I need a benchtop decapper for medical and food labs: a machine with a rotary gripper that takes the screw cap off a sample tube, keeps hold of it while the sample is drawn, and screws it back on to a set torque. Technicians do a few hundred tubes a shift and their wrists suffer. They sit at the bench and have one hand free for the tube, so pushing the tube in should start the cycle. They also need to set the torque and see a count.

Caps run from 8 to 35 mm across and tubes from 50 to 120 mm long, and I don't want parts swapped between sizes. We need 1 N·m at the cap in normal work and 1.5 N·m for stuck ones, with a cap off in under 3 seconds. A full tube of 0.1 kg may be left hanging. People will shove at the gripper with up to 30 N, and it mustn't tip, even on a rough bench. Keep it within 300 x 300 mm and 450 mm high, not counting the mains plug, and under 15 kg so one person can carry it. It runs on 230 V through a standard detachable IEC lead and should draw about 70 W. Expect small spills and daily wiping. The stop control has to cut all movement whatever the electronics are doing, and a pinched finger must come free by hand, also after a power cut.

We'll build about 300 a year. It's a mid-priced product, so cost matters, but it has to look and feel like lab equipment. We're a sheet metal and machining shop: there's no budget for moulds or casting tools, and two fitters put everything together with hand tools.

## Design

**1. What the tube and the hand ask for**

Three load cases size the machine: 1.5 N·m at the cap, a 30 N shove at the gripper from any side, and the jaw force that keeps a cap from slipping at that torque. The hanging tube adds only 1 N.

**2. Which way the gripper points**

A level head would lay the open tube on its side. An upright head over the deck stacks up 100 mm of console, 120 mm of tube and 172 mm of gripper. That is 392 mm, which leaves 58 mm for the mounting and a hand, and hides the fingers from a seated person. I point the head 40 degrees below level, where the fingers are in view and the tube hangs out over the front.

The price is that an open tube leans 50 degrees from upright. Its liquid climbs half the bore times tan 50, or about 10 mm in a 16 mm bore, so fuller tubes must be turned upright as they come free. Recapping could still spill infectious samples, so the head must point more steeply; how far has to be worked out, with the tipping sums.

**3. Standing still under a 30 N shove**

The shove acts 356 mm from the rear feet, which stand far back at y = 239.5. A 15 mm steel bottom plate weighs 6.7 kg and alone would bring the machine to about 11 kg. With the weight centred 113 mm ahead of those feet, that holds 108 N x 113 / 356 = 34 N. The same plate in aluminium would hold about 20 N. Two suction feet in front, 25 N each, add about 30 N on a smooth bench.

A sideways or forward shove at the very top of the head, 404 mm up, asks for more. With the feet 6 mm further in, 11 kg would tip at 108 N x 102 / 404 = 27 N on a rough bench. A 20 mm bottom plate would lift the supply into the display, so a 5 mm ballast plate of 1.6 kg lies under the 15 mm one, between the feet and 3 mm clear of the bench. The feet stand close to the plate's edges, at least 105 mm from the weight, which lies 3 mm left of the middle. At about 12.7 kg the machine holds 124 N x 105 / 404 = 32 N at the top, and 124 N x 113 / 356 = 39 N along the gripper's axis.

One 28 x 2 stainless tube carries the head and hides its cable. At the socket's mouth a shove at the very top bends it with 9.3 N·m, only 9 MPa. A dog screw enters the tube, so the head can't turn on it.

**4. Gripping while turning without end**

A grip motor on the rotor would need slip rings and would add 56 mm of spinning length. A differential would load the spin motor with the grip's torque. I let both motors stand still on one plate. The grip motor's screw moves a driver, and a bearing passes that motion to a push rod inside the hollow main shaft. Two rockers with equal 12 mm arms turn the rod's stroke into equal jaw strokes.

- **Spin:** the gearbox gives 0.46 N·m, 0.7 peak, at 420 rpm. An 18:42 gear pair makes that 1.07 and 1.6 N·m before losses, at 180 rpm. The peak tooth force is 0.7 N·m / 5.4 mm / cos 20 = 138 N, against the 145 N that the motor's shaft bearings allow.
- **Grip:** the drive gives 260 N, 390 peak. I use 245 and 360 N at the driver. Half goes to each jaw, and with about 15% lost to friction each presses with 104 N, 153 peak.

**5. Caps from 8 to 35 mm with one pair of fingers**

One V for all sizes would need about 15 mm of travel a jaw. A 31 mm carriage on a 44 mm rail has 13, and that rail already overhangs the 49 mm rotor. So each L-shaped finger has two Vs: a shallow one in its foot for caps up to 20 mm, and one in its upright for larger caps. Both are serrated to bite smooth caps. The fingers are 304 stainless for wiping.

An 18 mm high cap centres its force 26 mm ahead of the jaw's pin, which loads the guide with 153 N x 26 mm = 4.0 N·m, against 7.7 allowed. Peak spin torque on top brings the guide close to its static limit, and a cap held only by the tips would pass it. The control must therefore hold caps over 20 mm with 110 N a jaw, which at a grip factor of 0.6 still carries 1.5 N·m; to be tested.

**6. Knowing that a cap is home**

The cap pushes a sprung seat 1.5 mm until it lands on the rotor, which also sets the depth. The seat's horns reach out to 34 mm, under the very edge of a 35 mm cap. If they ended at 24 mm, a cap over 29 mm with a wide, deep recess could miss them and need the start button. The seat carries a steel ring behind the rotor, so a fixed inductive sensor sees it at any angle. The gap is 0.4 mm when home and 1.9 mm when free, for a sensor of 1 mm range. A hand nearby starts nothing, but a finger pressed on the seat does, so the jaw protection must cover that.

**7. Letting go of a finger**

A self-locking screw would hold a pinched finger after a power cut. The four-start Tr6 screw, with 6 mm of lead, has a lead angle of 20 degrees and runs back, so the jaws can be pushed apart. The motor therefore has to hold the grip with current. The latching stop button carries the coil current of the relay that feeds both drives.

**8. Power and wiring**

An enclosed 24 V, 108 W supply covers the 70 W with room to spare. The drive board sits in the gripper, so one 5.5 mm cable with power and data runs through socket, column and mount, and never flexes. The inlet is an IEC C14 with switch and fuse. A touch display sets torque and shows the count.

**9. How each family is made**

At 300 a year nothing pays for a mould.

- **Console and head cover:** DC01 sheet, 1.2 to 1.5 mm, laser cut, bent and powder coated. The front panel is welded in and dressed flush. The gripper's lid is bent from 5052.
- **Bottom plate:** S235, laser cut, then drilled and tapped.
- **Ballast plate:** S235, laser cut and countersunk.
- **Socket, mount, bracket, gripper housing, motor plate:** 6061, milled. Bearing seats are bored in the same set-up as the faces they must agree with, where the shape allows.
- **Rotor, driver, cap feeler, cap seat:** 7075, milled, for low weight.
- **Shaft, push rod, feeler pins:** pre-hardened 42CrMo4, turned, so nothing distorts afterwards.
- **Gears:** 16MnCr5, hobbed and case hardened, with ground bores.
- **Rockers:** O1, milled with stock, hardened, then ground.
- **Jaws:** C45, milled.
- **Fingers:** 304, milled, and serrated after tumbling so that the teeth stay sharp.
- **Column, foot ring, sleeve:** 304 tube, 6061 and phosphor bronze, turned.
- **Bought:** both gear motors, three miniature profile rails, bearings, supply, display, buttons, inlet, sensor and feet.

**10. Assembly and service**

1. Screw feet, ballast plate, socket and supply to the bottom plate, clamp the column, and wire the supply from above.
2. Lower the finished shell over the column and screw it from below. Slide on the foot ring and mount, and screw on the bracket.
3. Build the spindle: rotor, shaft, greased rod and rockers, feeler, jaws.
4. Pass it through the front bearing, set the sensor to the ring, and add sleeve, driver and gear.
5. Slide in the motor plate, turning the lead screw into its nut with a 2 mm key from behind. Add the drive board.
6. Plug the head cable, screw on the gripper, then lid, cover, fingers and cap seat.
7. Connect the back panel behind the console and screw it on.

For service, the drive board's side plugs can be reached with cover and lid off (the head cable's once the gripper is off its bracket), the back panel brings out the main board on its wire loops, and each finger comes off with two screws.

**11. Check against the brief**

- **Size:** met. 250 wide, 404 high, and 266 deep from the switch to the open jaws as they sweep past the front, within 300 x 300 x 450. The collar and the steeper head have yet to be fitted in.
- **Mass under 15 kg:** met by estimate, about 12.7 kg from the parts' volumes; to be weighed.
- **30 N shove:** met by calculation without suction, at 39 N along the gripper's axis and 32 N sideways or forward at the very top of the head. The margin at the top is thin; to be tested, and to be summed again for the steeper head.
- **Caps 8 to 35 mm:** met for size. At 35 mm each jaw still has 4 mm to open, and the cap's edge lands on the seat's horns.
- **Tubes 50 to 120 mm:** met. A 50 mm tube with a small cap leaves about 26 mm to hold.
- **1 and 1.5 N·m:** met at the shaft, with 1.04 and 1.58 N·m after about 3% lost in the gears; missed on small caps. With an assumed grip factor of 0.6, caps under about 15 mm slip first: an 8 mm cap gets 2 x 0.6 x 104 N x 4 mm / sin 67 = 0.54 N·m, 0.8 peak. To be tried on real caps. Full torque at 8 mm takes 153 N x 1.5 / 0.8 = 287 N a jaw; I ask the buyer whether such small caps need it.
- **Under 3 s:** met by calculation. Closing takes 0.45 s and three turns 1 s, plus ramps.
- **Hanging tube:** met under power: it tilts an 8 mm cap with at most 0.06 N·m, against about 0.2 N·m of friction. After a power cut only the gearbox's drag holds it; to be tested. A friction pad on the driver must add to that drag and move nothing after Stop, yet let a finger go; its force has to be worked out.
- **Stop:** not yet met. The button itself breaks the relay's coil current, but a welded contact would keep the drives live, so a second, monitored relay must sit in series; how far the rotor runs on is to be tested. **Finger release by hand:** to be tested, with the collar in place. The jaws are unguarded, and limit their closing force by current alone. A fixed clear collar, open in front for the tube and for a hand to part the jaws, must surround them, and a hardware limit hold closing to 20 N until a cap is confirmed; how has to be worked out.
- **70 W:** to be measured. Turning at rated load, the drives take about 1.6 A x 24 V = 39 W.
- **Spills and wiping:** to be tested. The jaw guides have only their own end seals, and can rust, as can the C45 jaws; both must become stainless.
- **A few hundred tubes a shift:** life to be tested.
- **Set torque and count:** both are on the display. Torque is set by motor current, so its accuracy is to be tested.
- **230 V and IEC lead:** met, by the supply's 100 to 240 V input and the C14 inlet.
- **Mid-range cost:** not costed; the parts must be priced before release.
- **Two fitters with hand tools:** met; section 10 leaves them screws, clips, pressed pins and bonding.
- **Look and feel:** for the buyer to judge.

**12. Open points**

Not yet in the model that follows:
- **Before release:** head angle with its tipping sums, jaw protection, friction pad, second stop relay, stainless jaws and guides, the buyer's answer on small caps.

design.py (build123d, millimetres) builds the pieces and their assembly, and ends with product, the parts list, where each made piece names the folder of its shop programs. Its other words: bodies: what moves as one, the first standing still; joins: how the copies of a body hold; joints: a tree, each at 0 in the pose drawn; flexible: thin and springy; stops: copies that meet at the end of a range; loops: pins that close a linkage; couples: gears, screws, belts and cables; springs: their two ends; cables: drawn only; order: each copy with the way it comes from, and how far; show: about six seconds of the product at work; along: threaded on before the wire is fixed; yearly: how many are made in a year; spec: the ratings, loads, sizes and flows of such a product; drives: what moves each axis; tools: tool points with their payload. Part 1 of 3:

FILE: design.py
"""Benchtop screw-cap opener for sample tubes: console, column and a tilted rotary gripper."""
import math

from build123d import *

# ---- Threads and screw holes
PITCH = {2: 0.4, 2.5: 0.45, 3: 0.5, 4: 0.7, 5: 0.8, 6: 1}  # ISO 261 coarse
CLEAR = {2: 2.3, 2.5: 2.9, 3: 3.4, 4: 4.5, 5: 5.5, 6: 6.6}  # clearance holes
CAP_HEAD = {2.5: (4.5, 2), 3: (5.5, 2.5), 4: (7, 3), 5: (8.5, 4), 6: (10, 5)}  # ISO 4762: head, key
SMALL_KEY = {2: 1.3, 3: 2, 5: 3}  # keys of ISO 7380 and ISO 10642
SINK = {2: 4.6, 3: 6.8, 5: 11.4}  # 90 degree countersinks for ISO 10642
SMALL_BORE_D, SMALL_BORE_H = 4.8, 2.6  # counterbore for an M2.5 cap screw
CLINCH_D = 4.2  # hole for an M3 self-clinching nut or standoff
SOLDER_NUT_HOLE, SOLDER_NUT_H, SOLDER_NUT_SPIGOT = 3.7, 5, 1.4  # M2.5 nuts soldered to the drive board
WASHER = {3: (3.2, 7, 0.5), 4: (4.3, 9, 0.8)}  # ISO 7089: hole, outside, thickness
LEAD = 0.3  # lead-in chamfer of small seats and ends
PIN_D, PIN_PRESS, PIN_SLIP, PIN_DRILL = 3, 2.98, 3.03, 2.8  # ISO 8734 pins and their reamed holes
PIN_WAY = 3.12  # slots in which such a pin runs

# ---- Console (x across, y from the front, z from the bench)
WIDTH, DEPTH = 250, 250
SKIRT_Z, LIP_Z, DECK_Z = 2, 26, 100
LEAN = 36  # of the front panel, from upright
EDGE_R = 11.2  # along the deck's sides and at the front corners
SHEET = 1.2
HOOD_T = 1.5  # thick enough for the 20 mm die that its round bends need
SEAM = 0.1  # root gap of the welds
LIP_RETURN, LIP_R = 12, 0.8  # the hood's short returns, and the bend of the lip that is welded between them
LIP_X, LIP_BEND_Y = WIDTH / 2 - EDGE_R - LIP_RETURN, (LIP_R + SHEET) * math.tan(math.radians(LEAN / 2))
RELIEF_W, RELIEF_H = 1.2, 1.9  # at the ends of the lip's bend; the weld fills them
DRESS = 59  # bevel of the front panel's dressed sides
PANEL_ROW = 45  # window and buttons, up the slope from the lip
WINDOW_X, WINDOW_W, WINDOW_H, WINDOW_R = -38.5, 96, 43.5, 2.5
WINDOW_PLAY = 0.3  # round the display's own cover glass, which lies flush in the window
BUTTON_X = (35, 82)
BUTTON_D, BUTTON_H = 20, 4
BUTTON_BARREL, BUTTON_HOLE, BUTTON_TRAVEL = 16, 16.2, 0.8  # M16 x 1 barrel
DISPLAY_W, DISPLAY_H, DISPLAY_HOLES, DISPLAY_FRAME = 122, 52, (114, 40), (105.5, 49.5)  # the display's board and frame
GASKET_T, GASKET_GAP = 1, 0.7  # foam between that frame and the panel, free and squeezed
BOSS_H = 6  # weld bosses that carry the display
BOARD_T, BOARD_R = 1.6, 2  # all circuit boards
BACK_T, BACK_PLAY = 1.5, 0.5  # the back panel is screwed on, and carries inlet and main board
BACK_SCREW_Z, BACK_ANGLE_L = (36, 80), 60
INLET_AT, INLET_CUT, INLET_SCREW = (-58, 58), (27.5, 47.5), 20  # IEC 60320 C14 inlet in the back
STUD_AT, HOOD_STUD_AT, STUD_L = (-92, 58), (205, 55), 16  # earth studs of the back panel and of the hood's left side
BACK_VENTS = [(-24 + 8 * k, 60) for k in range(6)]
BACK_VENT = (60, 3)  # length and width
FOOT_H, FOOT_SEAT, FOOT_TAP = 8, 2.2, 9.5
FOOT_AT = [(x, 239.5) for x in (-111, 111)]  # the rear feet stand far back, against the push on the head
CUP_AT, CUP_D, CUP_STUD = [(x, 19) for x in (-106, 106)], 30, 8  # the front ones are suction feet
PLATE_T, PLATE_INSET = 15, 3
FLOOR_Z = FOOT_H + PLATE_T
PLATE_VENTS = [(48 + 26 * k, 195) for k in range(3)]
PLATE_VENT = (60, 11)  # length and width
BALLAST_T, BALLAST_W, BALLAST_L, BALLAST_R, BALLAST_HOLES = 5, 174, 238, 4, (122, 220)  # under the bottom plate, between the feet
SHELL_SCREW_X, SHELL_SCREW_Y, SHELL_HOLE = 114, (55, 135, 215), 4
ANGLE_L, ANGLE_FOOT, ANGLE_LEG, ANGLE_R = 180, 17, 20, 1.2  # angles inside the hood
ANGLE_HOLE_X = WIDTH / 2 - HOOD_T - SHELL_SCREW_X
ANGLE_HOLE_Y = [y - SHELL_SCREW_Y[1] for y in SHELL_SCREW_Y]
BACK_ANGLE_Z = sum(BACK_SCREW_Z) / 2
BACK_ANGLE_HOLES = [z - BACK_ANGLE_Z for z in BACK_SCREW_Z]
SUPPLY_AT, SUPPLY_HOLES = (-55, 98), (105, 77)
SUPPLY_WEB, SUPPLY_BORE_D = 4.3, 6.5  # the screws' seats are measured from the face that the supply lies on
SUPPLY_L, SUPPLY_W, SUPPLY_H = 129, 97, 30
SUPPLY_STEP, SUPPLY_ENDS, SUPPLY_PITCH = 17, 7, 9.5  # its row of terminals
MAIN_AT, MAIN_W, MAIN_H, MAIN_HOLES = (65, 61), 80, 60, (72, 52)  # main board
MAIN_PLUGS = {"supply": (-33, 4), "head": (23.5, 22.5), "display": (-20, -24.5), "start": (4, -24.5), "stop": (20, -24.5)}
STANDOFF_H = 10
EARTH_AT = (-95, 200)  # earth screw of the plate

# ---- Column
COLUMN_Y, COLUMN_D = 196, 28
COLUMN_WALL, COLUMN_BORE, COLUMN_LEAD = 2, 28.1, 0.5  # tube wall, the bores that take it, lead-in
DECK_HOLE = 31  # under the foot ring
RING_D, RING_H, RING_EDGE = 38, 4, 0.3
RING_GROOVE_D, RING_GROOVE_W, RING_BORE, RING_CORD = 30.4, 2, 27, 1.5  # for an O-ring 27 x 1.5
SOCKET_W, SOCKET_T, SOCKET_R, SOCKET_HOLES = 64, 10, 5, 50  # flange
TOWER_W, TOWER_BACK, TOWER_H, SOCKET_SEAT = 38, 28, 70, 20
SOCKET_WAY_D, SOCKET_WAY_W, SOCKET_WAY_H = 22, 18, 16  # cable way
SLIT_W, CLAMP_Y, CLAMP_Z = 1.5, 20, (42, 60)  # slit and clamp screws
CLAMP_BORE_D, CLAMP_BORE_H, CLAMP_TAP = 9, 8, 29.5
MOUNT_Z, MOUNT_H, MOUNT_D = 372, 30, 38
MOUNT_SEAT = 26  # depth of the column in the mount
NECK_W, NECK_Y, FLARE_Y, ARM_L, NECK_R = 20, 22, 42, 72, 6.5  # the mount's arm, ahead of the column
CABLE_D, CABLE_Z = 16, 11  # cable way, above the mount's underside
MOUNT_SET_Z = (4.5, 21)  # set screws at the back
DOG_D, DOG_L, DOG_SCREW_L, COLUMN_DOG_HOLE = 3.5, 2.5, 8, 3.6  # ISO 4028 M5 between them, whose point enters the column
HEAD_CABLE_D, CLIP_BAND, CLIP_REACH = 5.5, 1.2, 10.5  # the head's cable, and the clip that grips it on the plate
CLIP_R, CLIP_AT = HEAD_CABLE_D / 2 + CLIP_BAND, (86.5, 140)
COLUMN_Z = FLOOR_Z + SOCKET_SEAT
COLUMN_L = MOUNT_Z + MOUNT_SEAT - COLUMN_Z
COLUMN_WAY_Z = MOUNT_Z + CABLE_Z - COLUMN_Z

# ---- Head (x across, y up, z forward along the spin axis from the gripper's end face)
HEAD_Y, HEAD_Z, DIP = 52, 308, 40
COVER_W, COVER_TOP, COVER_BOTTOM, COVER_FRONT, COVER_BACK = 66, 30, -31, 1, -114
COVER_R = 0.8  # inside its bends
COVER_GAP = 46.6  # between the flanges underneath
COVER_TAB_GAP, COVER_TAB_FRONT = 39, -7  # the flanges widen to take the screws
BRACKET_W, BRACKET_H, BRACKET_T, BRACKET_R = 63, 58, 6, 2
BRACKET_Y = (COVER_TOP + COVER_BOTTOM) / 2
BUSH_Y, BUSH_D, BUSH_BORE = -3.5, 16, 14  # the cable's bush lets its plug through
MOUNT_SCREWS = [(x, y) for x in (-14, 14) for y in (-6, 6)]  # bracket to mount
MOUNT_TAP = 9.5
BODY_W, BODY_R, WALL_T = 54, 3, 12
BODY_BACK = COVER_BACK + BRACKET_T
RIM_D, RIM_H, RECESS_D = 52, 2, 49.6
RECESS_Z = -1.5
TOP_HOLES, TOP_TAP = [(x, -3) for x in (-21, 21)], 5  # spare M3 mounting holes
BELLY_Y, BELLY_Z = COVER_BOTTOM + SHEET, -6  # the body rests on the cover's flanges
ROOM_W, ROOM_Y, ROOM_R = 40, -26.5, 6.2  # the room inside, its floor and corners
TALL_Y, TALL_Z, LOW_Y = 24, -44.5, -9.5  # side walls
WALL_X = (BODY_W + ROOM_W) / 4
BODY_SCREWS = [(x, y) for x in (-WALL_X, WALL_X) for y in (-25.3, -14)]  # body to bracket
BODY_DOWELS = [(x, -19.7) for x in (-WALL_X, WALL_X)]
BODY_TAP, BODY_DOWEL_H, DOWEL_WAY = 9.5, 6, 3.1
SKIN_SCREW_Z, SKIN_TAP, LID_SCREW_Y = (-25, -80), 6, -14.5  # screws of cover and lid
LID_T, LID_R, LID_TOP, LID_BOTTOM, LID_PLAY, LID_GAP = 1.5, 1.5, 27, -20, 0.05, 0.3
TRIGGER_AT, TRIGGER_D, TRIGGER_L, TRIGGER_SET_Z = (22.7, 3), 3, 22, -8  # inductive sensor behind the feeler's ring
TRIGGER_HOLE, TRIGGER_HOLE_Z, TRIGGER_WAY = 3.1, -20, 3.5  # its seat, and the way of its lead
TRIGGER_GAP = 0.4  # to the ring when the feeler is home
BOLT_X = 23  # long screws that hold motor plate and drive board from below
DRIVE_Z, DRIVE_W, DRIVE_L, DRIVE_HOLES = -74, 53, 45, 35  # drive board
DRIVE_PLUGS = {"bus": (0, 13.3), "motor": (13.5, 16.25), "encoder": (21.8, -3.5), "trigger": (22, 4.5)}  # right half

# ---- Spin axis
FRONT_BEARING = (15, 28, 7, 19.2)  # 6902: bore, outside, width, inner ring
SLIDE_BEARING = (15, 24, 5, 17.9)  # 6802
REAR_BEARING = (8, 16, 5, 10.6)  # 688
FRONT_BEARING_Z, FRONT_LIP_D = -4, 25
FRONT_SEAT_Z = FRONT_BEARING_Z - FRONT_BEARING[2]
BORE_GROOVE_D, BORE_GROOVE_W, BORE_CLIP_T = 29.4, 1.3, 1.2  # DIN 472, 28 x 1.2
SHAFT_GROOVE_D, SHAFT_GROOVE_W, SHAFT_CLIP_T = 14.3, 1.1, 1  # for a snap ring 15 x 1, which lies within the bearing's inner ring
FLANGE_D, FLANGE_FRONT, FLANGE_BACK = 29.98, 1.5, -1  # the shaft's flange
FLANGE_SCREWS = [(x, y) for x in (-7, 7) for y in (-9, 9)]
NOSE_D, NOSE_Z = 12, 0.3  # room for the rockers
SHOULDER_D, JOURNAL_END = 17.4, -13.3
STEM_D, GEAR_Z, SHAFT_END = 9.95, -37.7, -49.1
ROD_WAY_D, ROD_WAY_Z, ROD_DRILL_D, ROD_DRILL_Z = 5.1, -35.7, 4.9, -36.3  # reamed and drilled
END_TAP = 6
KEY_W, KEY_L, KEY_Z, KEY_SHAFT, KEY_HUB = 2, 6, -41.6, 1.2, 1.1  # DIN 6885 A 2 x 2 x 6
MODULE, GEAR_TEETH, PINION_TEETH, BACKLASH = 0.6, 42, 18, 0.04
GEAR_W, GEAR_HUB_D, GEAR_HUB_L, GEAR_NOSE_D, GEAR_L = 5, 13.5, 7, 10, 7.5
GEAR_BORE, PINION_BORE = 8.01, 6.02
PINION_Z, PINION_W, PINION_HUB_D, PINION_L, PINION_SET = -37.2, 6, 9, 11, 8.5
FLAG_D, FLAG_L, FLAG_FLAT = 10.4, 6, 3.2  # index flag
FLAG_PILOT_D, FLAG_PILOT_L = 7.95, 0.8
MOTOR_R, MOTOR_ANGLE = MODULE * (GEAR_TEETH + PINION_TEETH) / 2, 51  # where the motors stand
MOTOR_X, MOTOR_Y = MOTOR_R * math.cos(math.radians(MOTOR_ANGLE)), MOTOR_R * math.sin(math.radians(MOTOR_ANGLE))
MOTOR_D, MOTOR_L, MOTOR_PILOT_D, MOTOR_PILOT_H, MOTOR_PCD = 22, 56, 12, 2, 17
MOTOR_SHAFT_D, MOTOR_SHAFT_L, MOTOR_FLAT, MOTOR_TAP = 6, 13, 2.5, 4.5
MOTOR_KEY = 2  # hexagon socket in the grip motor's rear shaft, by which its screw is run into the nut
EAR_W, EAR_T, EAR_TOP, EAR_R, PAD_W, PAD_H = 53.6, 6, 25.2, 3.5, 39.95, 1  # motor plate
REAR_BOSS_R, REAR_LIP_D, REAR_FLOAT = 11.5, 14.5, 0.3  # the rear bearing floats between the lip and the motors' faces
REAR_SEAT_H = REAR_BEARING[2] + 2 * REAR_FLOAT
PILOT_SEAT_D, PILOT_SEAT_H, SHAFT_WAY_D, MOTOR_HOLE, EAR_TAP = 12.03, 2.2, 10.8, 2.7, 8.5
EAR_SCREWS, WALL_TAP = [(x, TALL_Y - 3) for x in (-WALL_X, WALL_X)], 7.5  # motor plate to the tall walls
KEY_WAY_D = 3.2  # lets the pinion's set screw and its key in
MOTOR_Z = TALL_Z - EAR_T
REAR_Z = MOTOR_Z + REAR_FLOAT
MOTOR_TURNS = {MOTOR_X: MOTOR_ANGLE, -MOTOR_X: 180 - MOTOR_ANGLE}
MOTOR_SCREWS = [(x + MOTOR_PCD / 2 * math.cos(math.radians(turn + k)), MOTOR_Y + MOTOR_PCD / 2 * math.sin(math.radians(turn + k)))
                for x, turn in MOTOR_TURNS.items() for k in (0, 120, 240)]
BOLT_Z = (TALL_Z - EAR_T / 2, DRIVE_Z + DRIVE_HOLES / 2, DRIVE_Z - DRIVE_HOLES / 2)

# ---- Grip axis: the driver goes forward to open, and each jaw moves as far as it does
SHUT, OPEN = -6, 7
RAIL_9 = dict(w=9, h=6.5, waist=7.4, top=10, gap=2, wide=20, long=39.9, steel=29.9, holes=(16, 15), m=3, deep=3)
RAIL_7 = dict(w=7, h=4.7, waist=5.8, top=8, gap=1.3, wide=17, long=31.2, steel=21.8, holes=(13, 12), m=2, deep=2.5)
GUIDE_Z, GUIDE_L, GUIDE_HOLES, GUIDE_SINK = -43, 56, (-20, 0, 20), 3.5  # the driver's rail
FENCE_W, FENCE_L, FENCE_H = 3, 36, 1  # shoulder that lines that rail up
DRIVER_Z, DRIVER_T, DRIVER_W, DRIVER_TOP, DRIVER_R = -22, 8.5, 33.6, 15, 12
DRIVER_BASE = ROOM_Y + RAIL_9["top"]
DRIVER_SHOULDER, JAW_SHOULDER = 1, 1.5  # driver and jaws sit on their carriages between shoulders
CARRIAGE_PLAY = 0.12  # a carriage's ground edge lies on one shoulder, and its other edge is this far from the other
DRIVER_L, DRIVER_FOOT, DRIVER_RIB_W, DRIVER_RIB_H, DRIVER_RIB_R = 34, 2.5, 3, 6, 3.1
YOKE_W, YOKE_L, YOKE_BLEND = 14.5, 3.5, 6.5  # the driver's yoke for the lead nut
DRIVER_LIP_D, DRIVER_LIP_T, SNAP_GROOVE_D, SNAP_W = 21.5, 1.2, 25.2, 1.5
THRUST_SEAT_D = 24.25  # the thrust bearing finds its own centre on the shaft, so shaft and rail don't bind
CARRIAGE_Z = -43.5
DRIVER_SCREWS = [(a * RAIL_9["holes"][1] / 2, CARRIAGE_Z - DRIVER_Z + b * RAIL_9["holes"][0] / 2) for a in (-1, 1) for b in (-1, 1)]
NUT_W, NUT_SPAN, NUT_R, NUT_FLANGE_T, NUT_NECK, NUT_NECK_R = 8, 13, 2, 1.5, 8.5, 1.5  # a flange at each end, and flats between them
NUT_WAY_W, NUT_WAY_BACK, NUT_WAY_R, NUT_PLAY = 9, 4.4, 1.6, 0.1  # the nut floats in the yoke and follows the screw
NUT_L = DRIVER_T + NUT_PLAY + NUT_FLANGE_T
SCREW_D, SCREW_TIP, SCREW_ROOT = 6, -14, -42  # lead screw
SCREW_PITCH, SCREW_STARTS = 1.5, 4  # Tr6 x 6 (P1.5): at 20 degrees of lead it doesn't lock, so without current the jaws give way
SLEEVE_BORE, SLEEVE_COLLAR_D = 10, 17.6
SLEEVE_PIN_Z = -DRIVER_LIP_T - SLIDE_BEARING[2] / 2
SLIDE_CLIP_Z = -DRIVER_LIP_T - SLIDE_BEARING[2]
CROSS_PIN_Z, CROSS_PIN_L = DRIVER_Z + SLEEVE_PIN_Z, 14
ROD_D, ROD_END, TONGUE_T, TONGUE_L = 5, 3.3, 2.8, 9  # push rod
PIVOT_Z, ROCKER_ARM = 10.5, 12  # both arms of a rocker are equal
ROD_PITCH = PIVOT_Z - CROSS_PIN_Z
ROCKER_W, ROCKER_T, ROCKER_Y, ROCKER_R = 6.8, 2.4, 3.95, 3.2
ROCKER_REACH, FORK_L, FORK_R, SLOT_SPARE = 13.9, 15.2, 0.8, 0.1
ROTOR_D, ROTOR_T, ROTOR_H = 49, 4, 24.5
ROTOR_SEAT_D, ROTOR_HOLE = 30, 17
CHEEK_IN, CHEEK_OUT, CHEEK_BLEND, LEDGE_IN = 15, 17.5, 2, 14
JAW_RAIL_Z, JAW_RAIL_L, JAW_RAIL_HOLES = 17.5, 44, (-14, 0, 14)
LEDGE_Z = JAW_RAIL_Z - RAIL_7["w"] / 2
FLUTE_X, FLUTE_R, FLUTE_H = 7, 13.5, 0.6
LUG_X, LUG_Y, LUG_R = (9, 15.5), (-3.9, 1.4), 1  # pivot lugs
RIB_X, CHEEK_EDGE = (LUG_X[0], 24), 0.4  # the ribs on which they stand, and the chamfer round the cheeks
SPANNER_AT, SPANNER_D, SPANNER_H = (18, 8), 4.8, 2  # round recesses beside the ribs
PIVOT_L = 8
JAW_X, JAW_FACE = -0.5, 4.3  # middle of the right jaw's carriage, and the jaw's inner face
JAW_BACK = CHEEK_IN - RAIL_7["top"]
JAW_ENDS, JAW_BOTTOM, JAW_DECK, JAW_OVER = (-10.5, 15.5), 7.5, 28.3, 28.7
JAW_SILL, JAW_LEDGE = JAW_RAIL_Z - RAIL_7["wide"] / 2 - CARRIAGE_PLAY, JAW_RAIL_Z + RAIL_7["wide"] / 2
JAW_SCREWS = [(JAW_X + a * RAIL_7["holes"][0] / 2, JAW_RAIL_Z + b * RAIL_7["holes"][1] / 2) for a in (-1, 1) for b in (-1, 1)]
JAW_PIN_AT, JAW_PIN_L = (ROCKER_ARM, PIVOT_Z + ROCKER_ARM), 6
POST_IN, POST_OUT, POST_TOP, POST_R, POST_LIP = 7.6, 18.7, 33.5, 3, 1
POST_TAP = 4.3
SCALLOP_X, SCALLOP_D = 6.2, 8.4  # the post stands back behind the foot's V, and clear of the cap seat
FINGER_X, FINGER_W, FINGER_L, FINGER_T, FINGER_FOOT_T, FINGER_EDGE = 17.5, 24, 24, 4.5, 5, 0.3
FINGER_FOOT_L = 10.5  # the shut feet leave 2 between them for the cap seat
VEE_ANGLE, VEE_DEPTH, VEE_R = 120, 4, 3  # the upright's V centres and grips caps of 20 to 42 across
NOTCH_ANGLE, NOTCH_DEPTH = 134, 1.9  # the foot's V takes those of 6 to 20
TOOTH_PITCH, TOOTH_DEPTH, TOOTH_ANGLE, TOOTH_END = 1, 0.6, 60, 2.3  # serration along both Vs; the upright's ends above the foot
TOOTH_GROOVES = 5  # in each flank
FINGER_SCREWS = [(-7.3, y) for y in (-8.5, 8.5)]

# ---- Cap feeler: the cap pushes its seat, and with it the feeler, home on the lugs; its ring then switches the trigger sensor
FEELER_PIN_AT, FEELER_BOSS_D = (21, -1.5), 4.6
SPIGOT_D, SPIGOT_LEAD = 2.03, 0.2  # both ends of a pin; its shoulders set the ring's distance from the bar
RING_SPIGOT_L, RING_SPIGOT_HOLE, BAR_SPIGOT_L, BAR_SPIGOT_HOLE = 1.8, 2, 5, 2.1  # pressed into the ring, bonded in the bar
FEELER_Z, FEELER_H, FEELER_T, FEELER_R = 22, 6, 2, 1.6  # the bar between the rockers
FEELER_STEM_D, FEELER_TOP, FEELER_STROKE = 5, 32.5, 1.5
FEELER_FLATS, FEELER_FLATS_H, FEELER_TAP = 3.6, 1.3, 4.5  # the stem's end carries and clocks the seat
SEAT_T, SEAT_W, SEAT_H, SEAT_BOSS_D = 1.5, 34, 4, 5  # wide enough for the very edge of a 35 mm cap
SEAT_GROOVE_W, SEAT_GROOVE_H = 3.65, 1
HORN_GAP, HORN_H, HORN_LEAD = 20.5, 5.5, 0.5  # a larger cap presses these horns, and stays 1 ahead of the feet
FEELER_RELIEF_W, FEELER_RELIEF_H = 14, 0.8  # over the push rod
FEELER_RING_D, FEELER_RING_BORE, FEELER_RING_T = 48.6, 36, 2
TRENCH_D, TRENCH_Z = 34, -4.5  # the ring's room in the housing
SPRING_D, SPRING_WIRE, SPRING_COILS, SPRING_FREE = 4, 0.3, 6, 14  # both together press with 3 N
SPRING_L, LUG_TOP, SEAT_Z = FEELER_Z - LEDGE_Z, FEELER_Z - FEELER_STROKE, FEELER_TOP - SEAT_GROOVE_H
TRIGGER_Z = -FEELER_STROKE - FEELER_RING_T - TRIGGER_GAP
FEELER_PINS = [(side * FEELER_PIN_AT[0], side * FEELER_PIN_AT[1]) for side in (1, -1)]

# ---- Places
UP, DOWN = (Align.CENTER, Align.CENTER, Align.MIN), (Align.CENTER, Align.CENTER, Align.MAX)
FACING = {"+X": Rot(0, 90, 0), "-X": Rot(0, -90, 0), "+Y": Rot(-90, 0, 0), "-Y": Rot(90, 0, 0), "+Z": Rot(0, 0, 0), "-Z": Rot(180, 0, 0)}
PANEL = Location((0, 0, LIP_Z), (90 - LEAN, 0, 0))
BACK = Location((0, DEPTH, 0), (90, 0, 0))
MOUNT = Location((0, COLUMN_Y, MOUNT_Z))
HEAD = Location((0, HEAD_Y, HEAD_Z), (90 + DIP, 0, 0))
MOUNT_FACE = MOUNT.inverse() * HEAD * Pos(0, 0, COVER_BACK)
YOKE = Location((-MOTOR_X, MOTOR_Y, 0), (0, 0, MOTOR_TURNS[-MOTOR_X]))  # on the driver; it opens toward its x


def grid(centre, pitch):
    return [(centre[0] + a * pitch[0] / 2, centre[1] + b * pitch[1] / 2) for a in (-1, 1) for b in (-1, 1)]


def facing(way, *points):
    """Places on a face that looks the given way."""
    return [Pos(point) * FACING[way] for point in points]


SOCKET_SCREWS = grid((0, 0), (SOCKET_HOLES, SOCKET_HOLES))
SUPPLY_SCREWS = grid(SUPPLY_AT, SUPPLY_HOLES[::-1])
MAIN_SCREWS = grid(MAIN_AT, MAIN_HOLES)
SHELL_SCREWS = [(x, y) for x in (-SHELL_SCREW_X, SHELL_SCREW_X) for y in SHELL_SCREW_Y]
DISPLAY_SCREWS = grid((WINDOW_X, PANEL_ROW), DISPLAY_HOLES)
INLET_SCREWS = [(INLET_AT[0] + x, INLET_AT[1]) for x in (-INLET_SCREW, INLET_SCREW)]
BACK_SCREWS = [(x, z) for x in (-SHELL_SCREW_X, SHELL_SCREW_X) for z in BACK_SCREW_Z]
PLATE_TAPS = {4: [EARTH_AT, CLIP_AT], 6: [(x, COLUMN_Y + y) for x, y in SOCKET_SCREWS]}
BALLAST_SCREWS = grid((0, DEPTH / 2), BALLAST_HOLES)
FOOT_TAPS = {3: FOOT_AT, 4: CUP_AT, 5: BALLAST_SCREWS}
SPANNER_HOLES = grid((0, 0), (2 * SPANNER_AT[0], 2 * SPANNER_AT[1]))
BOLTS = [(x, z) for z in BOLT_Z for x in (-BOLT_X, BOLT_X)]
SKIN_SCREWS = [(x, z) for x in (-WALL_X, WALL_X) for z in SKIN_SCREW_Z]


# ---- Features
def hole(d, depth, lead=0):
    Cylinder(d / 2, depth, align=DOWN, mode=Mode.SUBTRACT)
    if lead:
        Cone(d / 2, d / 2 + lead, lead, align=DOWN, mode=Mode.SUBTRACT)


def core(m):
    return round(m - PITCH[m], 2)


def drilled_depth(m, depth):
    return depth + 2 * PITCH[m]


def blind_thread(m, depth):
    hole(m, depth)
    hole(core(m), drilled_depth(m, depth))


def countersunk(m, depth):
    hole(CLEAR[m], depth, (SINK[m] - CLEAR[m]) / 2)


def counterbored(d, depth):
    hole(d, depth)
    hole(SMALL_BORE_D, SMALL_BORE_H)


def span(x, y):
    """A rectangle between two x and two y."""
    return Polygon((x[0], y[0]), (x[1], y[0]), (x[1], y[1]), (x[0], y[1]), align=None)


def steps(*lengths):
    """The outline of a turned piece from (diameter, from, to, chamfer at from, chamfer at to), as (radius, z)."""
    points = []
    for d, start, end, first, last in lengths:
        way = math.copysign(1, end - start)
        points += [(d / 2 - first, start), (d / 2, start + way * abs(first))] if first else [(d / 2, start)]
        points += [(d / 2, end - way * abs(last)), (d / 2 - last, end)] if last else [(d / 2, end)]
    return points


def half_section(outside, inside=None):
    """The sketch that is revolved: an outline and its bore, both running the same way."""
    inside = inside or [(0, outside[0][1]), (0, outside[-1][1])]
    with BuildSketch(Plane.XZ) as section:
        Polygon(*outside, *inside[::-1], align=None)
    return section.sketch


def tip_d(teeth):
    return MODULE * (teeth + 2)


def gear_outline(teeth):
    """Involute teeth of 20 degrees, the first on +x."""
    pitch_r = MODULE * teeth / 2
    base_r, root_r, tip_r = pitch_r * math.cos(math.radians(20)), pitch_r - 1.25 * MODULE, tip_d(teeth) / 2

    def half_tooth(r):
        roll = math.acos(min(1, base_r / r))
        return (math.pi * MODULE / 2 - BACKLASH) / (2 * pitch_r) + math.tan(math.radians(20)) - math.radians(20) - math.tan(roll) + roll

    def on(r, angle):
        return r * math.cos(angle), r * math.sin(angle)

    low_r, step = max(base_r, root_r), 2 * math.pi / teeth
    with BuildSketch() as outline:
        with BuildLine():
            for middle in [k * step for k in range(teeth)]:
                for side in (-1, 1):
                    ThreePointArc(*[on(r, middle + side * half_tooth(r)) for r in (low_r, pitch_r, tip_r)])
                    if low_r > root_r:
                        Line(*[on(r, middle + side * half_tooth(low_r)) for r in (root_r, low_r)])
                ThreePointArc(*[on(tip_r, middle + k * half_tooth(tip_r)) for k in (-1, 0, 1)])
                ThreePointArc(*[on(root_r, middle + a) for a in (half_tooth(low_r), step / 2, step - half_tooth(low_r))])
        make_face()
    return outline.sketch


def vee(mouth_x, depth, angle):
    """A V-groove with a round root that opens toward -x."""
    half = (depth + 1) * math.tan(math.radians(angle / 2))
    with BuildSketch() as groove:
        Polygon((mouth_x - 1, -half), (mouth_x + depth, 0), (mouth_x - 1, half), align=None)
        fillet(groove.vertices().sort_by(Axis.X)[-1], VEE_R)
    return groove.sketch


def tooth_roots(mouth_x, depth, angle):
    """The bottoms of the fine grooves in both flanks of such a V; a tooth stands on each corner of its mouth, for the largest caps."""
    spread = math.tan(math.radians(angle / 2))
    grooves = [depth * spread + (0.5 - k) * TOOTH_PITCH for k in range(TOOTH_GROOVES)]
    return [(mouth_x + max(0, depth - y / spread) + TOOTH_DEPTH, side * y) for side in (-1, 1) for y in grooves]


# ---- Console pieces
def make_hood():
    """Deck and sides in one sheet, with a short return round each front corner."""
    slope = Plane(PANEL).offset(-SHEET)
    with BuildPart() as outside:
        with BuildSketch(Plane.XY.offset(SKIRT_Z)) as plan:
            span((-WIDTH / 2, WIDTH / 2), (0, DEPTH))
            fillet(plan.vertices().group_by(Axis.Y)[0], EDGE_R)
        extrude(amount=DECK_Z - SKIRT_Z)
        with BuildSketch(Plane.XZ) as front:
            span((-WIDTH / 2, WIDTH / 2), (SKIRT_Z, DECK_Z))
            fillet(front.vertices().group_by(Axis.Y)[-1], EDGE_R)
        extrude(amount=-DEPTH, mode=Mode.INTERSECT)
        split(bisect_by=slope, keep=Keep.BOTTOM)
    open_faces = [outside.faces().sort_by(Axis.Z)[0], outside.faces().sort_by(Axis.Y)[-1], *outside.faces().filter_by(slope)]
    with BuildPart() as hood:
        add(Solid.thicken(Shell([face for face in outside.faces() if face not in open_faces]), -HOOD_T))
        Box(2 * LIP_X, 4 * HOOD_T, LIP_Z, align=UP, mode=Mode.SUBTRACT)
        with Locations((0, COLUMN_Y, DECK_Z)):
            hole(DECK_HOLE, HOOD_T)
    return hood.part


def panel_outline(z):
    """Where a plane parallel to the front panel cuts the console's rounded edges."""
    sin, cos = math.sin(math.radians(LEAN)), math.cos(math.radians(LEAN))
    x, across = WIDTH / 2 - EDGE_R, EDGE_R - (z + SHEET) / math.tan(math.radians(DRESS))
    low, high = (EDGE_R - SHEET * cos) / sin, (DECK_Z - LIP_Z - EDGE_R + SHEET * sin) / cos
    bottom, top = z * cos / sin, (DECK_Z - LIP_Z - z * sin) / cos
    with BuildSketch(Plane.XY.offset(z)) as outline:
        with BuildLine():
            Line((-x, bottom), (x, bottom))
            Line((x, top), (-x, top))
            for side in (-1, 1):
                Line((side * (x + across), low), (side * (x + across), high))
                EllipticalCenterArc((side * x, high), across, top - high, start_angle=45 - 45 * side, arc_size=90)
                EllipticalCenterArc((side * x, low), across, low - bottom, start_angle=225 + 45 * side, arc_size=90)
        make_face()
    return outline.sketch


def lip_section():
    """The lip and its bend, seen from the side, in the front panel's y and z."""
    outer, turn, length = LIP_R + SHEET, math.radians(LEAN), LIP_Z - SKIRT_Z - LIP_BEND_Y

    def on(r, angle, down=0):
        return LIP_BEND_Y - r * math.sin(angle) - down * math.cos(angle), r * math.cos(angle) - outer - down * math.sin(angle)

    with BuildSketch(Plane.YZ) as section:
        with BuildLine():
            for r in (LIP_R, outer):
                ThreePointArc(on(r, 0), on(r, turn / 2), on(r, turn))
            Line(on(LIP_R, 0), on(outer, 0))
            Polyline(on(LIP_R, turn), on(LIP_R, turn, length), on(outer, turn, length), on(outer, turn))
        make_face()
    return section.sketch


def front_plate():
    """The front panel without its lip."""
    with BuildPart() as plate:
        loft([panel_outline(-SHEET), panel_outline(0)], ruled=True)
        with BuildSketch():
            with Locations((WINDOW_X, PANEL_ROW)):
                RectangleRounded(WINDOW_W, WINDOW_H, WINDOW_R)
            with Locations(*[(x, PANEL_ROW) for x in BUTTON_X]):
                Circle(BUTTON_HOLE / 2)
            span((SEAM - LIP_X, LIP_X - SEAM), (-2 * SHEET, LIP_BEND_Y))
            with Locations(*[(side * (LIP_X - SEAM + RELIEF_W / 2), RELIEF_H - 2 * SHEET) for side in (-1, 1)]):
                SlotOverall(4 * SHEET, RELIEF_W, rotation=90)
        extrude(amount=-SHEET, mode=Mode.SUBTRACT)
    return plate.part


def make_front_panel():
    """Lies on the hood's edges, with the lip folded down between the hood's returns; its rim is dressed flush with the hood."""
    with BuildPart() as panel:
        add(front_plate())
        extrude(lip_section(), amount=LIP_X - SEAM, both=True)
    return panel.part


def make_back_panel():
    inset = HOOD_T + BACK_PLAY
    with BuildPart() as panel:
        with BuildSketch() as flat:
            span((inset - WIDTH / 2, WIDTH / 2 - inset), (SKIRT_Z, DECK_Z - inset))
            fillet(flat.vertices().group_by(Axis.Y)[-1], EDGE_R - inset)
            with Locations(INLET_AT):
                RectangleRounded(*INLET_CUT, 1.5, mode=Mode.SUBTRACT)
            with Locations(*INLET_SCREWS, *MAIN_SCREWS):
                Circle(CLINCH_D / 2, mode=Mode.SUBTRACT)
            with Locations(*BACK_SCREWS):
                Circle(SHELL_HOLE / 2, mode=Mode.SUBTRACT)
            with Locations(*BACK_VENTS):
                SlotOverall(*BACK_VENT, rotation=90, mode=Mode.SUBTRACT)
        extrude(amount=BACK_T)
    return panel.part


def angle_bar(length, holes):
    with BuildPart() as angle:
        with BuildSketch(Plane.XZ) as section:
            span((0, ANGLE_FOOT), (0, SHEET))
            span((0, SHEET), (0, ANGLE_LEG))
            fillet(section.vertices().sort_by_distance((SHEET, SHEET))[0], ANGLE_R)
            fillet(section.vertices().sort_by_distance((0, 0))[0], ANGLE_R + SHEET)
        extrude(amount=length / 2, both=True)
        with Locations(*[(ANGLE_HOLE_X, y, SHEET) for y in holes]):
            hole(CLINCH_D, SHEET)
    return angle.part


def make_shell_angle():
    return angle_bar(ANGLE_L, ANGLE_HOLE_Y)


def make_back_angle():
    return angle_bar(BACK_ANGLE_L, BACK_ANGLE_HOLES)


def make_display_gasket():
    with BuildPart() as gasket:
        with BuildSketch():
            RectangleRounded(*DISPLAY_FRAME, WINDOW_R)
            RectangleRounded(WINDOW_W, WINDOW_H, WINDOW_R, mode=Mode.SUBTRACT)
        extrude(amount=GASKET_T)
    return gasket.part


def plate_blank():
    with BuildSketch() as blank:
        with Locations((0, DEPTH / 2)):
            RectangleRounded(WIDTH - 2 * PLATE_INSET, DEPTH - 2 * PLATE_INSET, EDGE_R - PLATE_INSET)
        with Locations(*PLATE_VENTS):
            SlotOverall(*PLATE_VENT, rotation=90, mode=Mode.SUBTRACT)
    return blank.sketch


def make_bottom_plate():
    with BuildPart() as plate:
        extrude(plate_blank(), amount=-PLATE_T)
        for m, places in PLATE_TAPS.items():
            with Locations(*places):
                hole(m, PLATE_T)
        for m, places in FOOT_TAPS.items():
            with Locations(*facing("-Z", *[(x, y, -PLATE_T) for x, y in places])):
                blind_thread(m, FOOT_TAP)
        with Locations(*SHELL_SCREWS):
            hole(SHELL_HOLE, PLATE_T)
        with Locations(*facing("-Z", *[(x, y, -PLATE_T) for x, y in SUPPLY_SCREWS])):
            hole(CLEAR[3], PLATE_T)
            hole(SUPPLY_BORE_D, PLATE_T - SUPPLY_WEB)
    return plate.part


def make_ballast_plate():
    """Its top lies against the bottom plate, whose vents and supply screws stay open through it."""
    with BuildPart() as ballast:
        with BuildSketch():
            with Locations((0, DEPTH / 2)):
                RectangleRounded(BALLAST_W, BALLAST_L, BALLAST_R)
            with Locations(*PLATE_VENTS):
                SlotOverall(*PLATE_VENT, rotation=90, mode=Mode.SUBTRACT)
            with Locations(*SUPPLY_SCREWS):
                Circle(SUPPLY_BORE_D / 2, mode=Mode.SUBTRACT)
        extrude(amount=-BALLAST_T)
        with Locations(*facing("-Z", *[(x, y, -BALLAST_T) for x, y in BALLAST_SCREWS])):
            countersunk(5, BALLAST_T)
    return ballast.part


def bare_board(width, length, holes, hole_d):
    with BuildPart() as board:
        with BuildSketch():
            RectangleRounded(width, length, BOARD_R)
            with GridLocations(*holes, 2, 2):
                Circle(hole_d / 2, mode=Mode.SUBTRACT)
        extrude(amount=BOARD_T)
    return board.part


def make_main_board():
    return bare_board(MAIN_W, MAIN_H, MAIN_HOLES, CLEAR[3])


def make_drive_board():
    return bare_board(DRIVE_W, DRIVE_L, (2 * BOLT_X, DRIVE_HOLES), SOLDER_NUT_HOLE)


# ---- Column pieces
def make_column_socket():
    with BuildPart() as socket:
        with BuildSketch():
            RectangleRounded(SOCKET_W, SOCKET_W, SOCKET_R)
        extrude(amount=SOCKET_T)
        with BuildSketch() as tower:
            span((-TOWER_W / 2, TOWER_W / 2), (-TOWER_W / 2, TOWER_BACK))
            fillet(tower.vertices(), 2)
        extrude(amount=TOWER_H)
        with Locations((0, 0, TOWER_H)):
            hole(COLUMN_BORE, TOWER_H - SOCKET_SEAT, COLUMN_LEAD)
            hole(SOCKET_WAY_D, TOWER_H)
        with BuildSketch():
            span((0, SOCKET_W), (-SOCKET_WAY_W / 2, SOCKET_WAY_W / 2))
        extrude(amount=SOCKET_WAY_H, mode=Mode.SUBTRACT)
        with BuildSketch():
            span((-SLIT_W / 2, SLIT_W / 2), (0, SOCKET_W))
        extrude(amount=TOWER_H, mode=Mode.SUBTRACT)
        with Locations(*[(x, y, SOCKET_T) for x, y in SOCKET_SCREWS]):
            hole(CLEAR[6], SOCKET_T)
        with Locations(*facing("+X", *[(TOWER_W / 2, CLAMP_Y, z) for z in CLAMP_Z])):
            hole(CLAMP_BORE_D, CLAMP_BORE_H)
            hole(CLEAR[5], TOWER_W / 2)
            blind_thread(5, CLAMP_TAP)
    return socket.part


COLUMN_OUT = steps((COLUMN_D, COLUMN_L, 0, COLUMN_LEAD, COLUMN_LEAD))
COLUMN_IN = steps((COLUMN_D - 2 * COLUMN_WALL, COLUMN_L, 0, -LEAD, -LEAD))


def make_column():
    with BuildPart() as column:
        revolve(half_section(COLUMN_OUT, COLUMN_IN), Axis.Z)
        with Locations(*facing("-Y", (0, -COLUMN_D / 2, COLUMN_WAY_Z))):
            hole(CABLE_D, COLUMN_D / 2)
        with Locations(*facing("+Y", (0, COLUMN_D / 2, COLUMN_WAY_Z))):
            hole(COLUMN_DOG_HOLE, COLUMN_D / 2)
    return column.part


RING_OUT = steps((RING_D, RING_H, 0, RING_EDGE, 0))
RING_IN = steps((COLUMN_BORE, RING_H, 0, -0.2, -0.2))


def make_foot_ring():
    with BuildPart() as ring:
        revolve(half_section(RING_OUT, RING_IN), Axis.Z)
        with Locations((0, 0, RING_H / 2)):
            Cylinder(RING_GROOVE_D / 2, RING_GROOVE_W, mode=Mode.SUBTRACT)
    return ring.part


def mount_blank():
    """The mount before its face is sloped and drilled."""
    with BuildPart() as blank:
        with BuildSketch() as plan:
            Circle(MOUNT_D / 2)
            side = [(NECK_W / 2, 0), (NECK_W / 2, -NECK_Y), (MOUNT_D / 2, -FLARE_Y), (MOUNT_D / 2, -ARM_L)]
            Polygon(*[(-x, y) for x, y in side], *side[::-1], align=None)
            fillet(plan.vertices().filter_by_position(Axis.Y, -FLARE_Y - 1, -NECK_Y + 1), NECK_R)
            fillet(plan.vertices().group_by(Axis.Y)[-1], NECK_R)
        extrude(amount=MOUNT_H)
        with Locations(FACING["-Z"]):
            hole(COLUMN_BORE, MOUNT_SEAT, COLUMN_LEAD)
    return blank.part


def make_head_mount():
    with BuildPart() as mount:
        add(mount_blank())
        split(bisect_by=Plane(MOUNT_FACE), keep=Keep.BOTTOM)
        with Locations(*facing("-Y", (0, -ARM_L, CABLE_Z))):
            hole(CABLE_D, ARM_L)
        with Locations(*facing("+Y", *[(0, MOUNT_D / 2, z) for z in (*MOUNT_SET_Z, CABLE_Z)])):
            hole(5, MOUNT_D / 2)
        with Locations(*[MOUNT_FACE * Pos(x, y) for x, y in MOUNT_SCREWS]):
            blind_thread(5, MOUNT_TAP)
    return mount.part


# ---- Head pieces
def make_bracket():
    with BuildPart() as bracket:
        with BuildSketch():
            with Locations((0, BRACKET_Y)):
                RectangleRounded(BRACKET_W, BRACKET_H, BRACKET_R)
        extrude(amount=-BRACKET_T)
        with Locations((0, BUSH_Y)):
            hole(BUSH_D, BRACKET_T, LEAD)
        with Locations(*MOUNT_SCREWS):
            countersunk(5, BRACKET_T)
        with Locations(*BODY_SCREWS):
            hole(CLEAR[4], BRACKET_T)
        with Locations(*BODY_DOWELS):
            hole(DOWEL_WAY, BRACKET_T, LEAD)
    return bracket.part


def make_head_cover():
    with BuildPart() as cover:
        with BuildSketch(Plane.XY.offset(COVER_BACK)):
            with Locations((0, BRACKET_Y)):
                RectangleRounded(COVER_W, COVER_TOP - COVER_BOTTOM, COVER_R + SHEET)
                RectangleRounded(COVER_W - 2 * SHEET, COVER_TOP - COVER_BOTTOM - 2 * SHEET, COVER_R, mode=Mode.SUBTRACT)
        extrude(amount=COVER_FRONT - COVER_BACK)
        with BuildSketch(Plane.XZ.offset(-COVER_BOTTOM)):
            span((-COVER_TAB_GAP / 2, COVER_TAB_GAP / 2), (COVER_BACK, COVER_FRONT))
            span((-COVER_GAP / 2, COVER_GAP / 2), (COVER_TAB_FRONT, COVER_FRONT))
            with Locations(*SKIN_SCREWS):
                Circle(SHELL_HOLE / 2)
        extrude(amount=-SHEET, mode=Mode.SUBTRACT)
    return cover.part


def make_gripper_housing():
    with BuildPart() as body:
        with BuildSketch():
            RectangleRounded(BODY_W, BODY_W, BODY_R)
        extrude(amount=-WALL_T)
        Cylinder(RIM_D / 2, RIM_H, align=UP)
        with BuildSketch(Plane.YZ):  # side walls and floor
            span((BELLY_Y, LOW_Y), (BODY_BACK, BELLY_Z))
            span((LOW_Y, TALL_Y), (TALL_Z, BELLY_Z))
        extrude(amount=BODY_W / 2, both=True)
        with BuildSketch(Plane.XZ.offset(-ROOM_Y)) as room:
            span((-ROOM_W / 2, ROOM_W / 2), (BODY_BACK, -WALL_T))
            fillet(room.vertices().group_by(Axis.Y)[-1], ROOM_R)
        extrude(amount=-BODY_W, mode=Mode.SUBTRACT)
        with Locations((-(RAIL_9["w"] + FENCE_W) / 2, ROOM_Y + FENCE_H / 2, GUIDE_Z)):
            Box(FENCE_W, FENCE_H, FENCE_L)
        with Locations((0, 0, RIM_H)):
            hole(RECESS_D, RIM_H - RECESS_Z, LEAD)
        with Locations((0, 0, RECESS_Z)):
            hole(FRONT_BEARING[1], RECESS_Z - FRONT_SEAT_Z, LEAD)
            hole(FRONT_LIP_D, WALL_T + RECESS_Z)
        with Locations((0, 0, FRONT_BEARING_Z + BORE_GROOVE_W)):
            hole(BORE_GROOVE_D, BORE_GROOVE_W)
        with BuildSketch(Plane.XY.offset(RECESS_Z)):
            Circle(RECESS_D / 2)
            Circle(TRENCH_D / 2, mode=Mode.SUBTRACT)
        extrude(amount=TRENCH_Z - RECESS_Z, mode=Mode.SUBTRACT)
        with Locations(*facing("-Z", (*TRIGGER_AT, TALL_Z))):
            hole(TRIGGER_HOLE, -TALL_Z)
            hole(TRIGGER_WAY, TRIGGER_HOLE_Z - TALL_Z)
        with Locations(*facing("+X", (BODY_W / 2, TRIGGER_AT[1], TRIGGER_SET_Z))):
            hole(3, BODY_W / 2 - TRIGGER_AT[0])
        with Locations(*facing("+Y", *[(x, BODY_W / 2, z) for x, z in TOP_HOLES])):
            blind_thread(3, TOP_TAP)
        with Locations(*facing("-Y", *[(0, BELLY_Y, GUIDE_Z + z) for z in GUIDE_HOLES])):
            hole(3, ROOM_Y - BELLY_Y)
        with Locations(*facing("-Y", *[(x, BELLY_Y, z) for x, z in BOLTS])):
            counterbored(CLEAR[2.5], LOW_Y - BELLY_Y)
        with Locations(*facing("-Y", *[(x, BELLY_Y, z) for x, z in SKIN_SCREWS])):
            blind_thread(3, SKIN_TAP)
        for way, x in (("-X", -BODY_W / 2), ("+X", BODY_W / 2)):
            with Locations(*facing(way, *[(x, LID_SCREW_Y, z) for z in SKIN_SCREW_Z])):
                hole(3, (BODY_W - ROOM_W) / 2)
        with Locations(*facing("-Z", *[(x, y, BODY_BACK) for x, y in BODY_SCREWS])):
            blind_thread(4, BODY_TAP)
        with Locations(*facing("-Z", *[(x, y, TALL_Z) for x, y in EAR_SCREWS])):
            blind_thread(3, WALL_TAP)
        with Locations(*facing("-Z", *[(x, y, BODY_BACK) for x, y in BODY_DOWELS])):
            hole(PIN_PRESS, BODY_DOWEL_H + 1, LEAD)
            hole(PIN_DRILL, BODY_DOWEL_H + 2)
            with Locations((0, 0, -BODY_DOWEL_H - 2)):
                Cone(0, PIN_DRILL / 2, 0.3 * PIN_DRILL, align=DOWN, mode=Mode.SUBTRACT)  # the drill's point
    return body.part


def make_gripper_lid():
    inside = BODY_W / 2 + LID_PLAY
    with BuildPart() as lid:
        with BuildSketch(Plane.XY.offset(-WALL_T - LID_GAP)) as section:
            span((-inside - LID_T, inside + LID_T), (LID_BOTTOM, LID_TOP))
            fillet(section.vertices().group_by(Axis.Y)[-1], LID_R + LID_T)
            RectangleRounded(2 * inside, 2 * (LID_TOP - LID_T), LID_R, mode=Mode.SUBTRACT)
        extrude(amount=BODY_BACK + WALL_T + 2 * LID_GAP)
        with Locations(*facing("+X", *[(BODY_W, LID_SCREW_Y, z) for z in SKIN_SCREW_Z])):
            hole(SHELL_HOLE, 2 * BODY_W)
    return lid.part

def make_motor_plate():
    with BuildPart() as plate:
        with BuildSketch(Plane.XY.offset(PAD_H)) as outline:
            span((-EAR_W / 2, EAR_W / 2), (LOW_Y, EAR_TOP))
            fillet(outline.vertices().group_by(Axis.Y)[-1], EAR_R)
            Circle(REAR_BOSS_R)
            fillet([v for v in outline.vertices() if abs(v.X) < REAR_BOSS_R], ROOM_R)
            with Locations((EAR_W / 2, TRIGGER_AT[1])):
                SlotCenterToCenter(EAR_W - 2 * TRIGGER_AT[0], TRIGGER_WAY, mode=Mode.SUBTRACT)
        extrude(amount=-EAR_T - PAD_H)
        with BuildSketch():
            span((-EAR_W, -PAD_W / 2), (LOW_Y, EAR_TOP))
            span((PAD_W / 2, EAR_W), (LOW_Y, EAR_TOP))
        extrude(amount=PAD_H, mode=Mode.SUBTRACT)
        with Locations(*facing("-Z", (0, 0, -EAR_T))):
            hole(REAR_BEARING[1], REAR_SEAT_H, LEAD)
            hole(REAR_LIP_D, EAR_T + PAD_H)
        with Locations(*facing("-Z", *[(x, MOTOR_Y, -EAR_T) for x in MOTOR_TURNS])):
            hole(PILOT_SEAT_D, PILOT_SEAT_H, LEAD)
            hole(SHAFT_WAY_D, EAR_T + PAD_H)
        with Locations(*[(x, y, PAD_H) for x, y in MOTOR_SCREWS]):
            counterbored(MOTOR_HOLE, EAR_T + PAD_H)
        with Locations(*EAR_SCREWS):
            hole(CLEAR[3], EAR_T)
        with Locations(*facing("-Y", *[(x, LOW_Y, -EAR_T / 2) for x in (-BOLT_X, BOLT_X)])):
            blind_thread(2.5, EAR_TAP)
        with Locations(*facing("+Y", (MOTOR_X, EAR_TOP, PINION_Z - PINION_SET - TALL_Z))):
            hole(KEY_WAY_D, EAR_TOP - MOTOR_Y)
    return plate.part


SHAFT_OUT = steps((REAR_BEARING[0], SHAFT_END, GEAR_Z, LEAD, 0), (STEM_D, GEAR_Z, JOURNAL_END, LEAD, 0),
                  (FRONT_BEARING[0], JOURNAL_END, FRONT_BEARING_Z, LEAD, 0), (SHOULDER_D, FRONT_BEARING_Z, FLANGE_BACK, 0, 0),
                  (FLANGE_D, FLANGE_BACK, FLANGE_FRONT, LEAD, LEAD))
STOP_SLOT_Z, STOP_SLOT_L = CROSS_PIN_Z + (SHUT + OPEN) / 2, OPEN - SHUT + PIN_D


def make_main_shaft():
    with BuildPart() as shaft:
        revolve(half_section(SHAFT_OUT), Axis.Z)
        with BuildSketch(Plane.XZ):
            span((SHAFT_GROOVE_D / 2, FLANGE_D), (FRONT_SEAT_Z - SHAFT_GROOVE_W, FRONT_SEAT_Z))
        revolve(axis=Axis.Z, mode=Mode.SUBTRACT)
        with Locations((0, 0, FLANGE_FRONT)):
            hole(NOSE_D, FLANGE_FRONT - NOSE_Z)
        with Locations((0, 0, NOSE_Z)):
            hole(ROD_WAY_D, NOSE_Z - ROD_WAY_Z, LEAD)
            hole(ROD_DRILL_D, NOSE_Z - ROD_DRILL_Z)
        with Locations(*facing("-Z", (0, 0, SHAFT_END))):
            blind_thread(3, END_TAP)
            hole(3, 0.5, 0.5)  # centre for the tailstock
        with Locations(*[(x, y, FLANGE_FRONT) for x, y in FLANGE_SCREWS]):
            hole(2.5, FLANGE_FRONT - FLANGE_BACK)
        with BuildSketch(Plane.XZ):  # the slot's ends are the stops of the grip axis
            with Locations((0, STOP_SLOT_Z)):
                SlotOverall(STOP_SLOT_L, PIN_WAY, rotation=90)
        extrude(amount=STEM_D, both=True, mode=Mode.SUBTRACT)
        with BuildSketch(Plane.XZ.offset(KEY_SHAFT - REAR_BEARING[0] / 2)):
            with Locations((0, KEY_Z)):
                SlotOverall(KEY_L, KEY_W, rotation=90)
        extrude(amount=-KEY_W, mode=Mode.SUBTRACT)
    return shaft.part


GEAR_OUT = steps((GEAR_NOSE_D, -GEAR_L, -GEAR_HUB_L, 0, 0), (GEAR_HUB_D, -GEAR_HUB_L, -GEAR_W, LEAD, -0.5), (tip_d(GEAR_TEETH), -GEAR_W, 0, LEAD, LEAD))
GEAR_IN = steps((GEAR_BORE, -GEAR_L, 0, -LEAD, -LEAD))
PINION_OUT = steps((PINION_HUB_D, -PINION_L, -PINION_W, LEAD, 0), (tip_d(PINION_TEETH), -PINION_W, 0, LEAD, LEAD))
PINION_IN = steps((PINION_BORE, -PINION_L, 0, -LEAD, -LEAD))


def tooth_gaps(teeth):
    with BuildSketch() as gaps:
        Circle(tip_d(teeth))
        add(gear_outline(teeth), mode=Mode.SUBTRACT)
    return gaps.sketch


def make_gear():
    with BuildPart() as gear:
        revolve(half_section(GEAR_OUT, GEAR_IN), Axis.Z)
        extrude(tooth_gaps(GEAR_TEETH), amount=GEAR_W, both=True, mode=Mode.SUBTRACT)
        with BuildSketch():
            span((-KEY_W / 2, KEY_W / 2), (0, REAR_BEARING[0] / 2 + KEY_HUB))
        extrude(amount=-GEAR_L, mode=Mode.SUBTRACT)
    return gear.part


def make_pinion():
    with BuildPart() as pinion:
        revolve(half_section(PINION_OUT, PINION_IN), Axis.Z)
        extrude(tooth_gaps(PINION_TEETH), amount=PINION_W, both=True, mode=Mode.SUBTRACT)
        with Locations(*facing("+Y", (0, PINION_HUB_D / 2, -PINION_SET))):
            hole(2.5, PINION_HUB_D / 2)
    return pinion.part


FLAG_OUT = steps((FLAG_PILOT_D, FLAG_PILOT_L, 0, LEAD, 0), (FLAG_D, 0, -FLAG_L, 0, LEAD))


def make_flag():
    with BuildPart() as flag:
        revolve(half_section(FLAG_OUT), Axis.Z)
        with Locations((0, 0, FLAG_PILOT_L)):
            hole(CLEAR[3], FLAG_PILOT_L + FLAG_L)
        with BuildSketch():
            span((FLAG_FLAT, FLAG_D), (-FLAG_D, FLAG_D))
        extrude(amount=FLAG_L, both=True, mode=Mode.SUBTRACT)
    return flag.part


def make_driver():
    sole = DRIVER_BASE - DRIVER_SHOULDER
    with BuildPart() as driver:
        with BuildSketch() as outline:
            span((-DRIVER_W / 2, DRIVER_W / 2), (sole, DRIVER_TOP))
            fillet(outline.vertices().sort_by_distance((DRIVER_W, DRIVER_TOP))[0], DRIVER_R)
            with Locations(YOKE):
                span((-YOKE_W / 2, YOKE_L), (-YOKE_W / 2, YOKE_W / 2))
            with Locations(YOKE * Pos(NUT_WAY_W - NUT_WAY_BACK, 0)):
                RectangleRounded(2 * NUT_WAY_W, NUT_WAY_W, NUT_WAY_R, mode=Mode.SUBTRACT)
            fillet([outline.vertices().sort_by_distance((YOKE * Pos(-YOKE_L / 2, side * YOKE_W / 2)).position)[0] for side in (-1, 1)], YOKE_BLEND)
        extrude(amount=-DRIVER_T)
        with BuildSketch():
            with Locations(YOKE):
                span((-NUT_WAY_BACK, YOKE_W), (-YOKE_W, YOKE_W))
        extrude(amount=-NUT_FLANGE_T, mode=Mode.SUBTRACT)
        with BuildSketch() as trough:
            span((DRIVER_RIB_W - DRIVER_W / 2, DRIVER_W / 2 - DRIVER_RIB_W), (DRIVER_BASE + DRIVER_FOOT, 0))
            fillet(trough.vertices().group_by(Axis.Y)[0], DRIVER_RIB_R)
        with BuildSketch(Plane.XY.offset(-DRIVER_T)) as foot:
            span((-DRIVER_W / 2, DRIVER_W / 2), (sole, DRIVER_BASE + DRIVER_RIB_H))
            add(trough.sketch, mode=Mode.SUBTRACT)
        extrude(foot.sketch, amount=DRIVER_T - DRIVER_L)
        with Locations((CARRIAGE_PLAY / 2, sole, 0)):
            Box(RAIL_9["wide"] + CARRIAGE_PLAY, 2 * DRIVER_SHOULDER, DRIVER_L, align=DOWN, mode=Mode.SUBTRACT)
        with Locations(*facing("-Z", (0, 0, -DRIVER_T))):
            hole(THRUST_SEAT_D, DRIVER_T - DRIVER_LIP_T, LEAD)
            hole(DRIVER_LIP_D, DRIVER_T)
        with Locations((0, 0, SLIDE_CLIP_Z)):
            hole(SNAP_GROOVE_D, BORE_GROOVE_W)
        with Locations(*facing("-Y", *[(x, DRIVER_BASE, z) for x, z in DRIVER_SCREWS])):
            hole(CLEAR[3], DRIVER_FOOT)
    return driver.part


SLEEVE_OUT = steps((SLIDE_BEARING[0], -DRIVER_T, -DRIVER_LIP_T, LEAD, 0), (SLEEVE_COLLAR_D, -DRIVER_LIP_T, 0, 0, 0))
SLEEVE_IN = steps((SLEEVE_BORE, -DRIVER_T, 0, -LEAD, -LEAD))
ROD_OUT = steps((ROD_D, ROD_END, -ROD_PITCH - ROD_END, LEAD, LEAD))


def make_sleeve():
    with BuildPart() as sleeve:
        revolve(half_section(SLEEVE_OUT, SLEEVE_IN), Axis.Z)
        with BuildSketch(Plane.XZ):
            span((SHAFT_GROOVE_D / 2, SLEEVE_COLLAR_D), (SLIDE_CLIP_Z - SHAFT_GROOVE_W, SLIDE_CLIP_Z))
        revolve(axis=Axis.Z, mode=Mode.SUBTRACT)
        with Locations(*facing("+Y", (0, SLEEVE_COLLAR_D / 2, SLEEVE_PIN_Z))):
            hole(PIN_SLIP, SLEEVE_COLLAR_D)
    return sleeve.part


def make_push_rod():
    with BuildPart() as rod:
        revolve(half_section(ROD_OUT), Axis.Z)
        with BuildSketch(Plane.XY.offset(ROD_END)):
            Circle(ROD_D)
            Rectangle(2 * ROD_D, TONGUE_T, mode=Mode.SUBTRACT)
        extrude(amount=-TONGUE_L, mode=Mode.SUBTRACT)
        for z, d in ((0, PIN_PRESS), (-ROD_PITCH, PIN_SLIP)):
            with Locations(*facing("+Y", (0, ROD_D / 2, z))):
                hole(d, ROD_D)
    return rod.part


ROTOR_OUT = steps((ROTOR_D, 0, ROTOR_H, LEAD, 0))
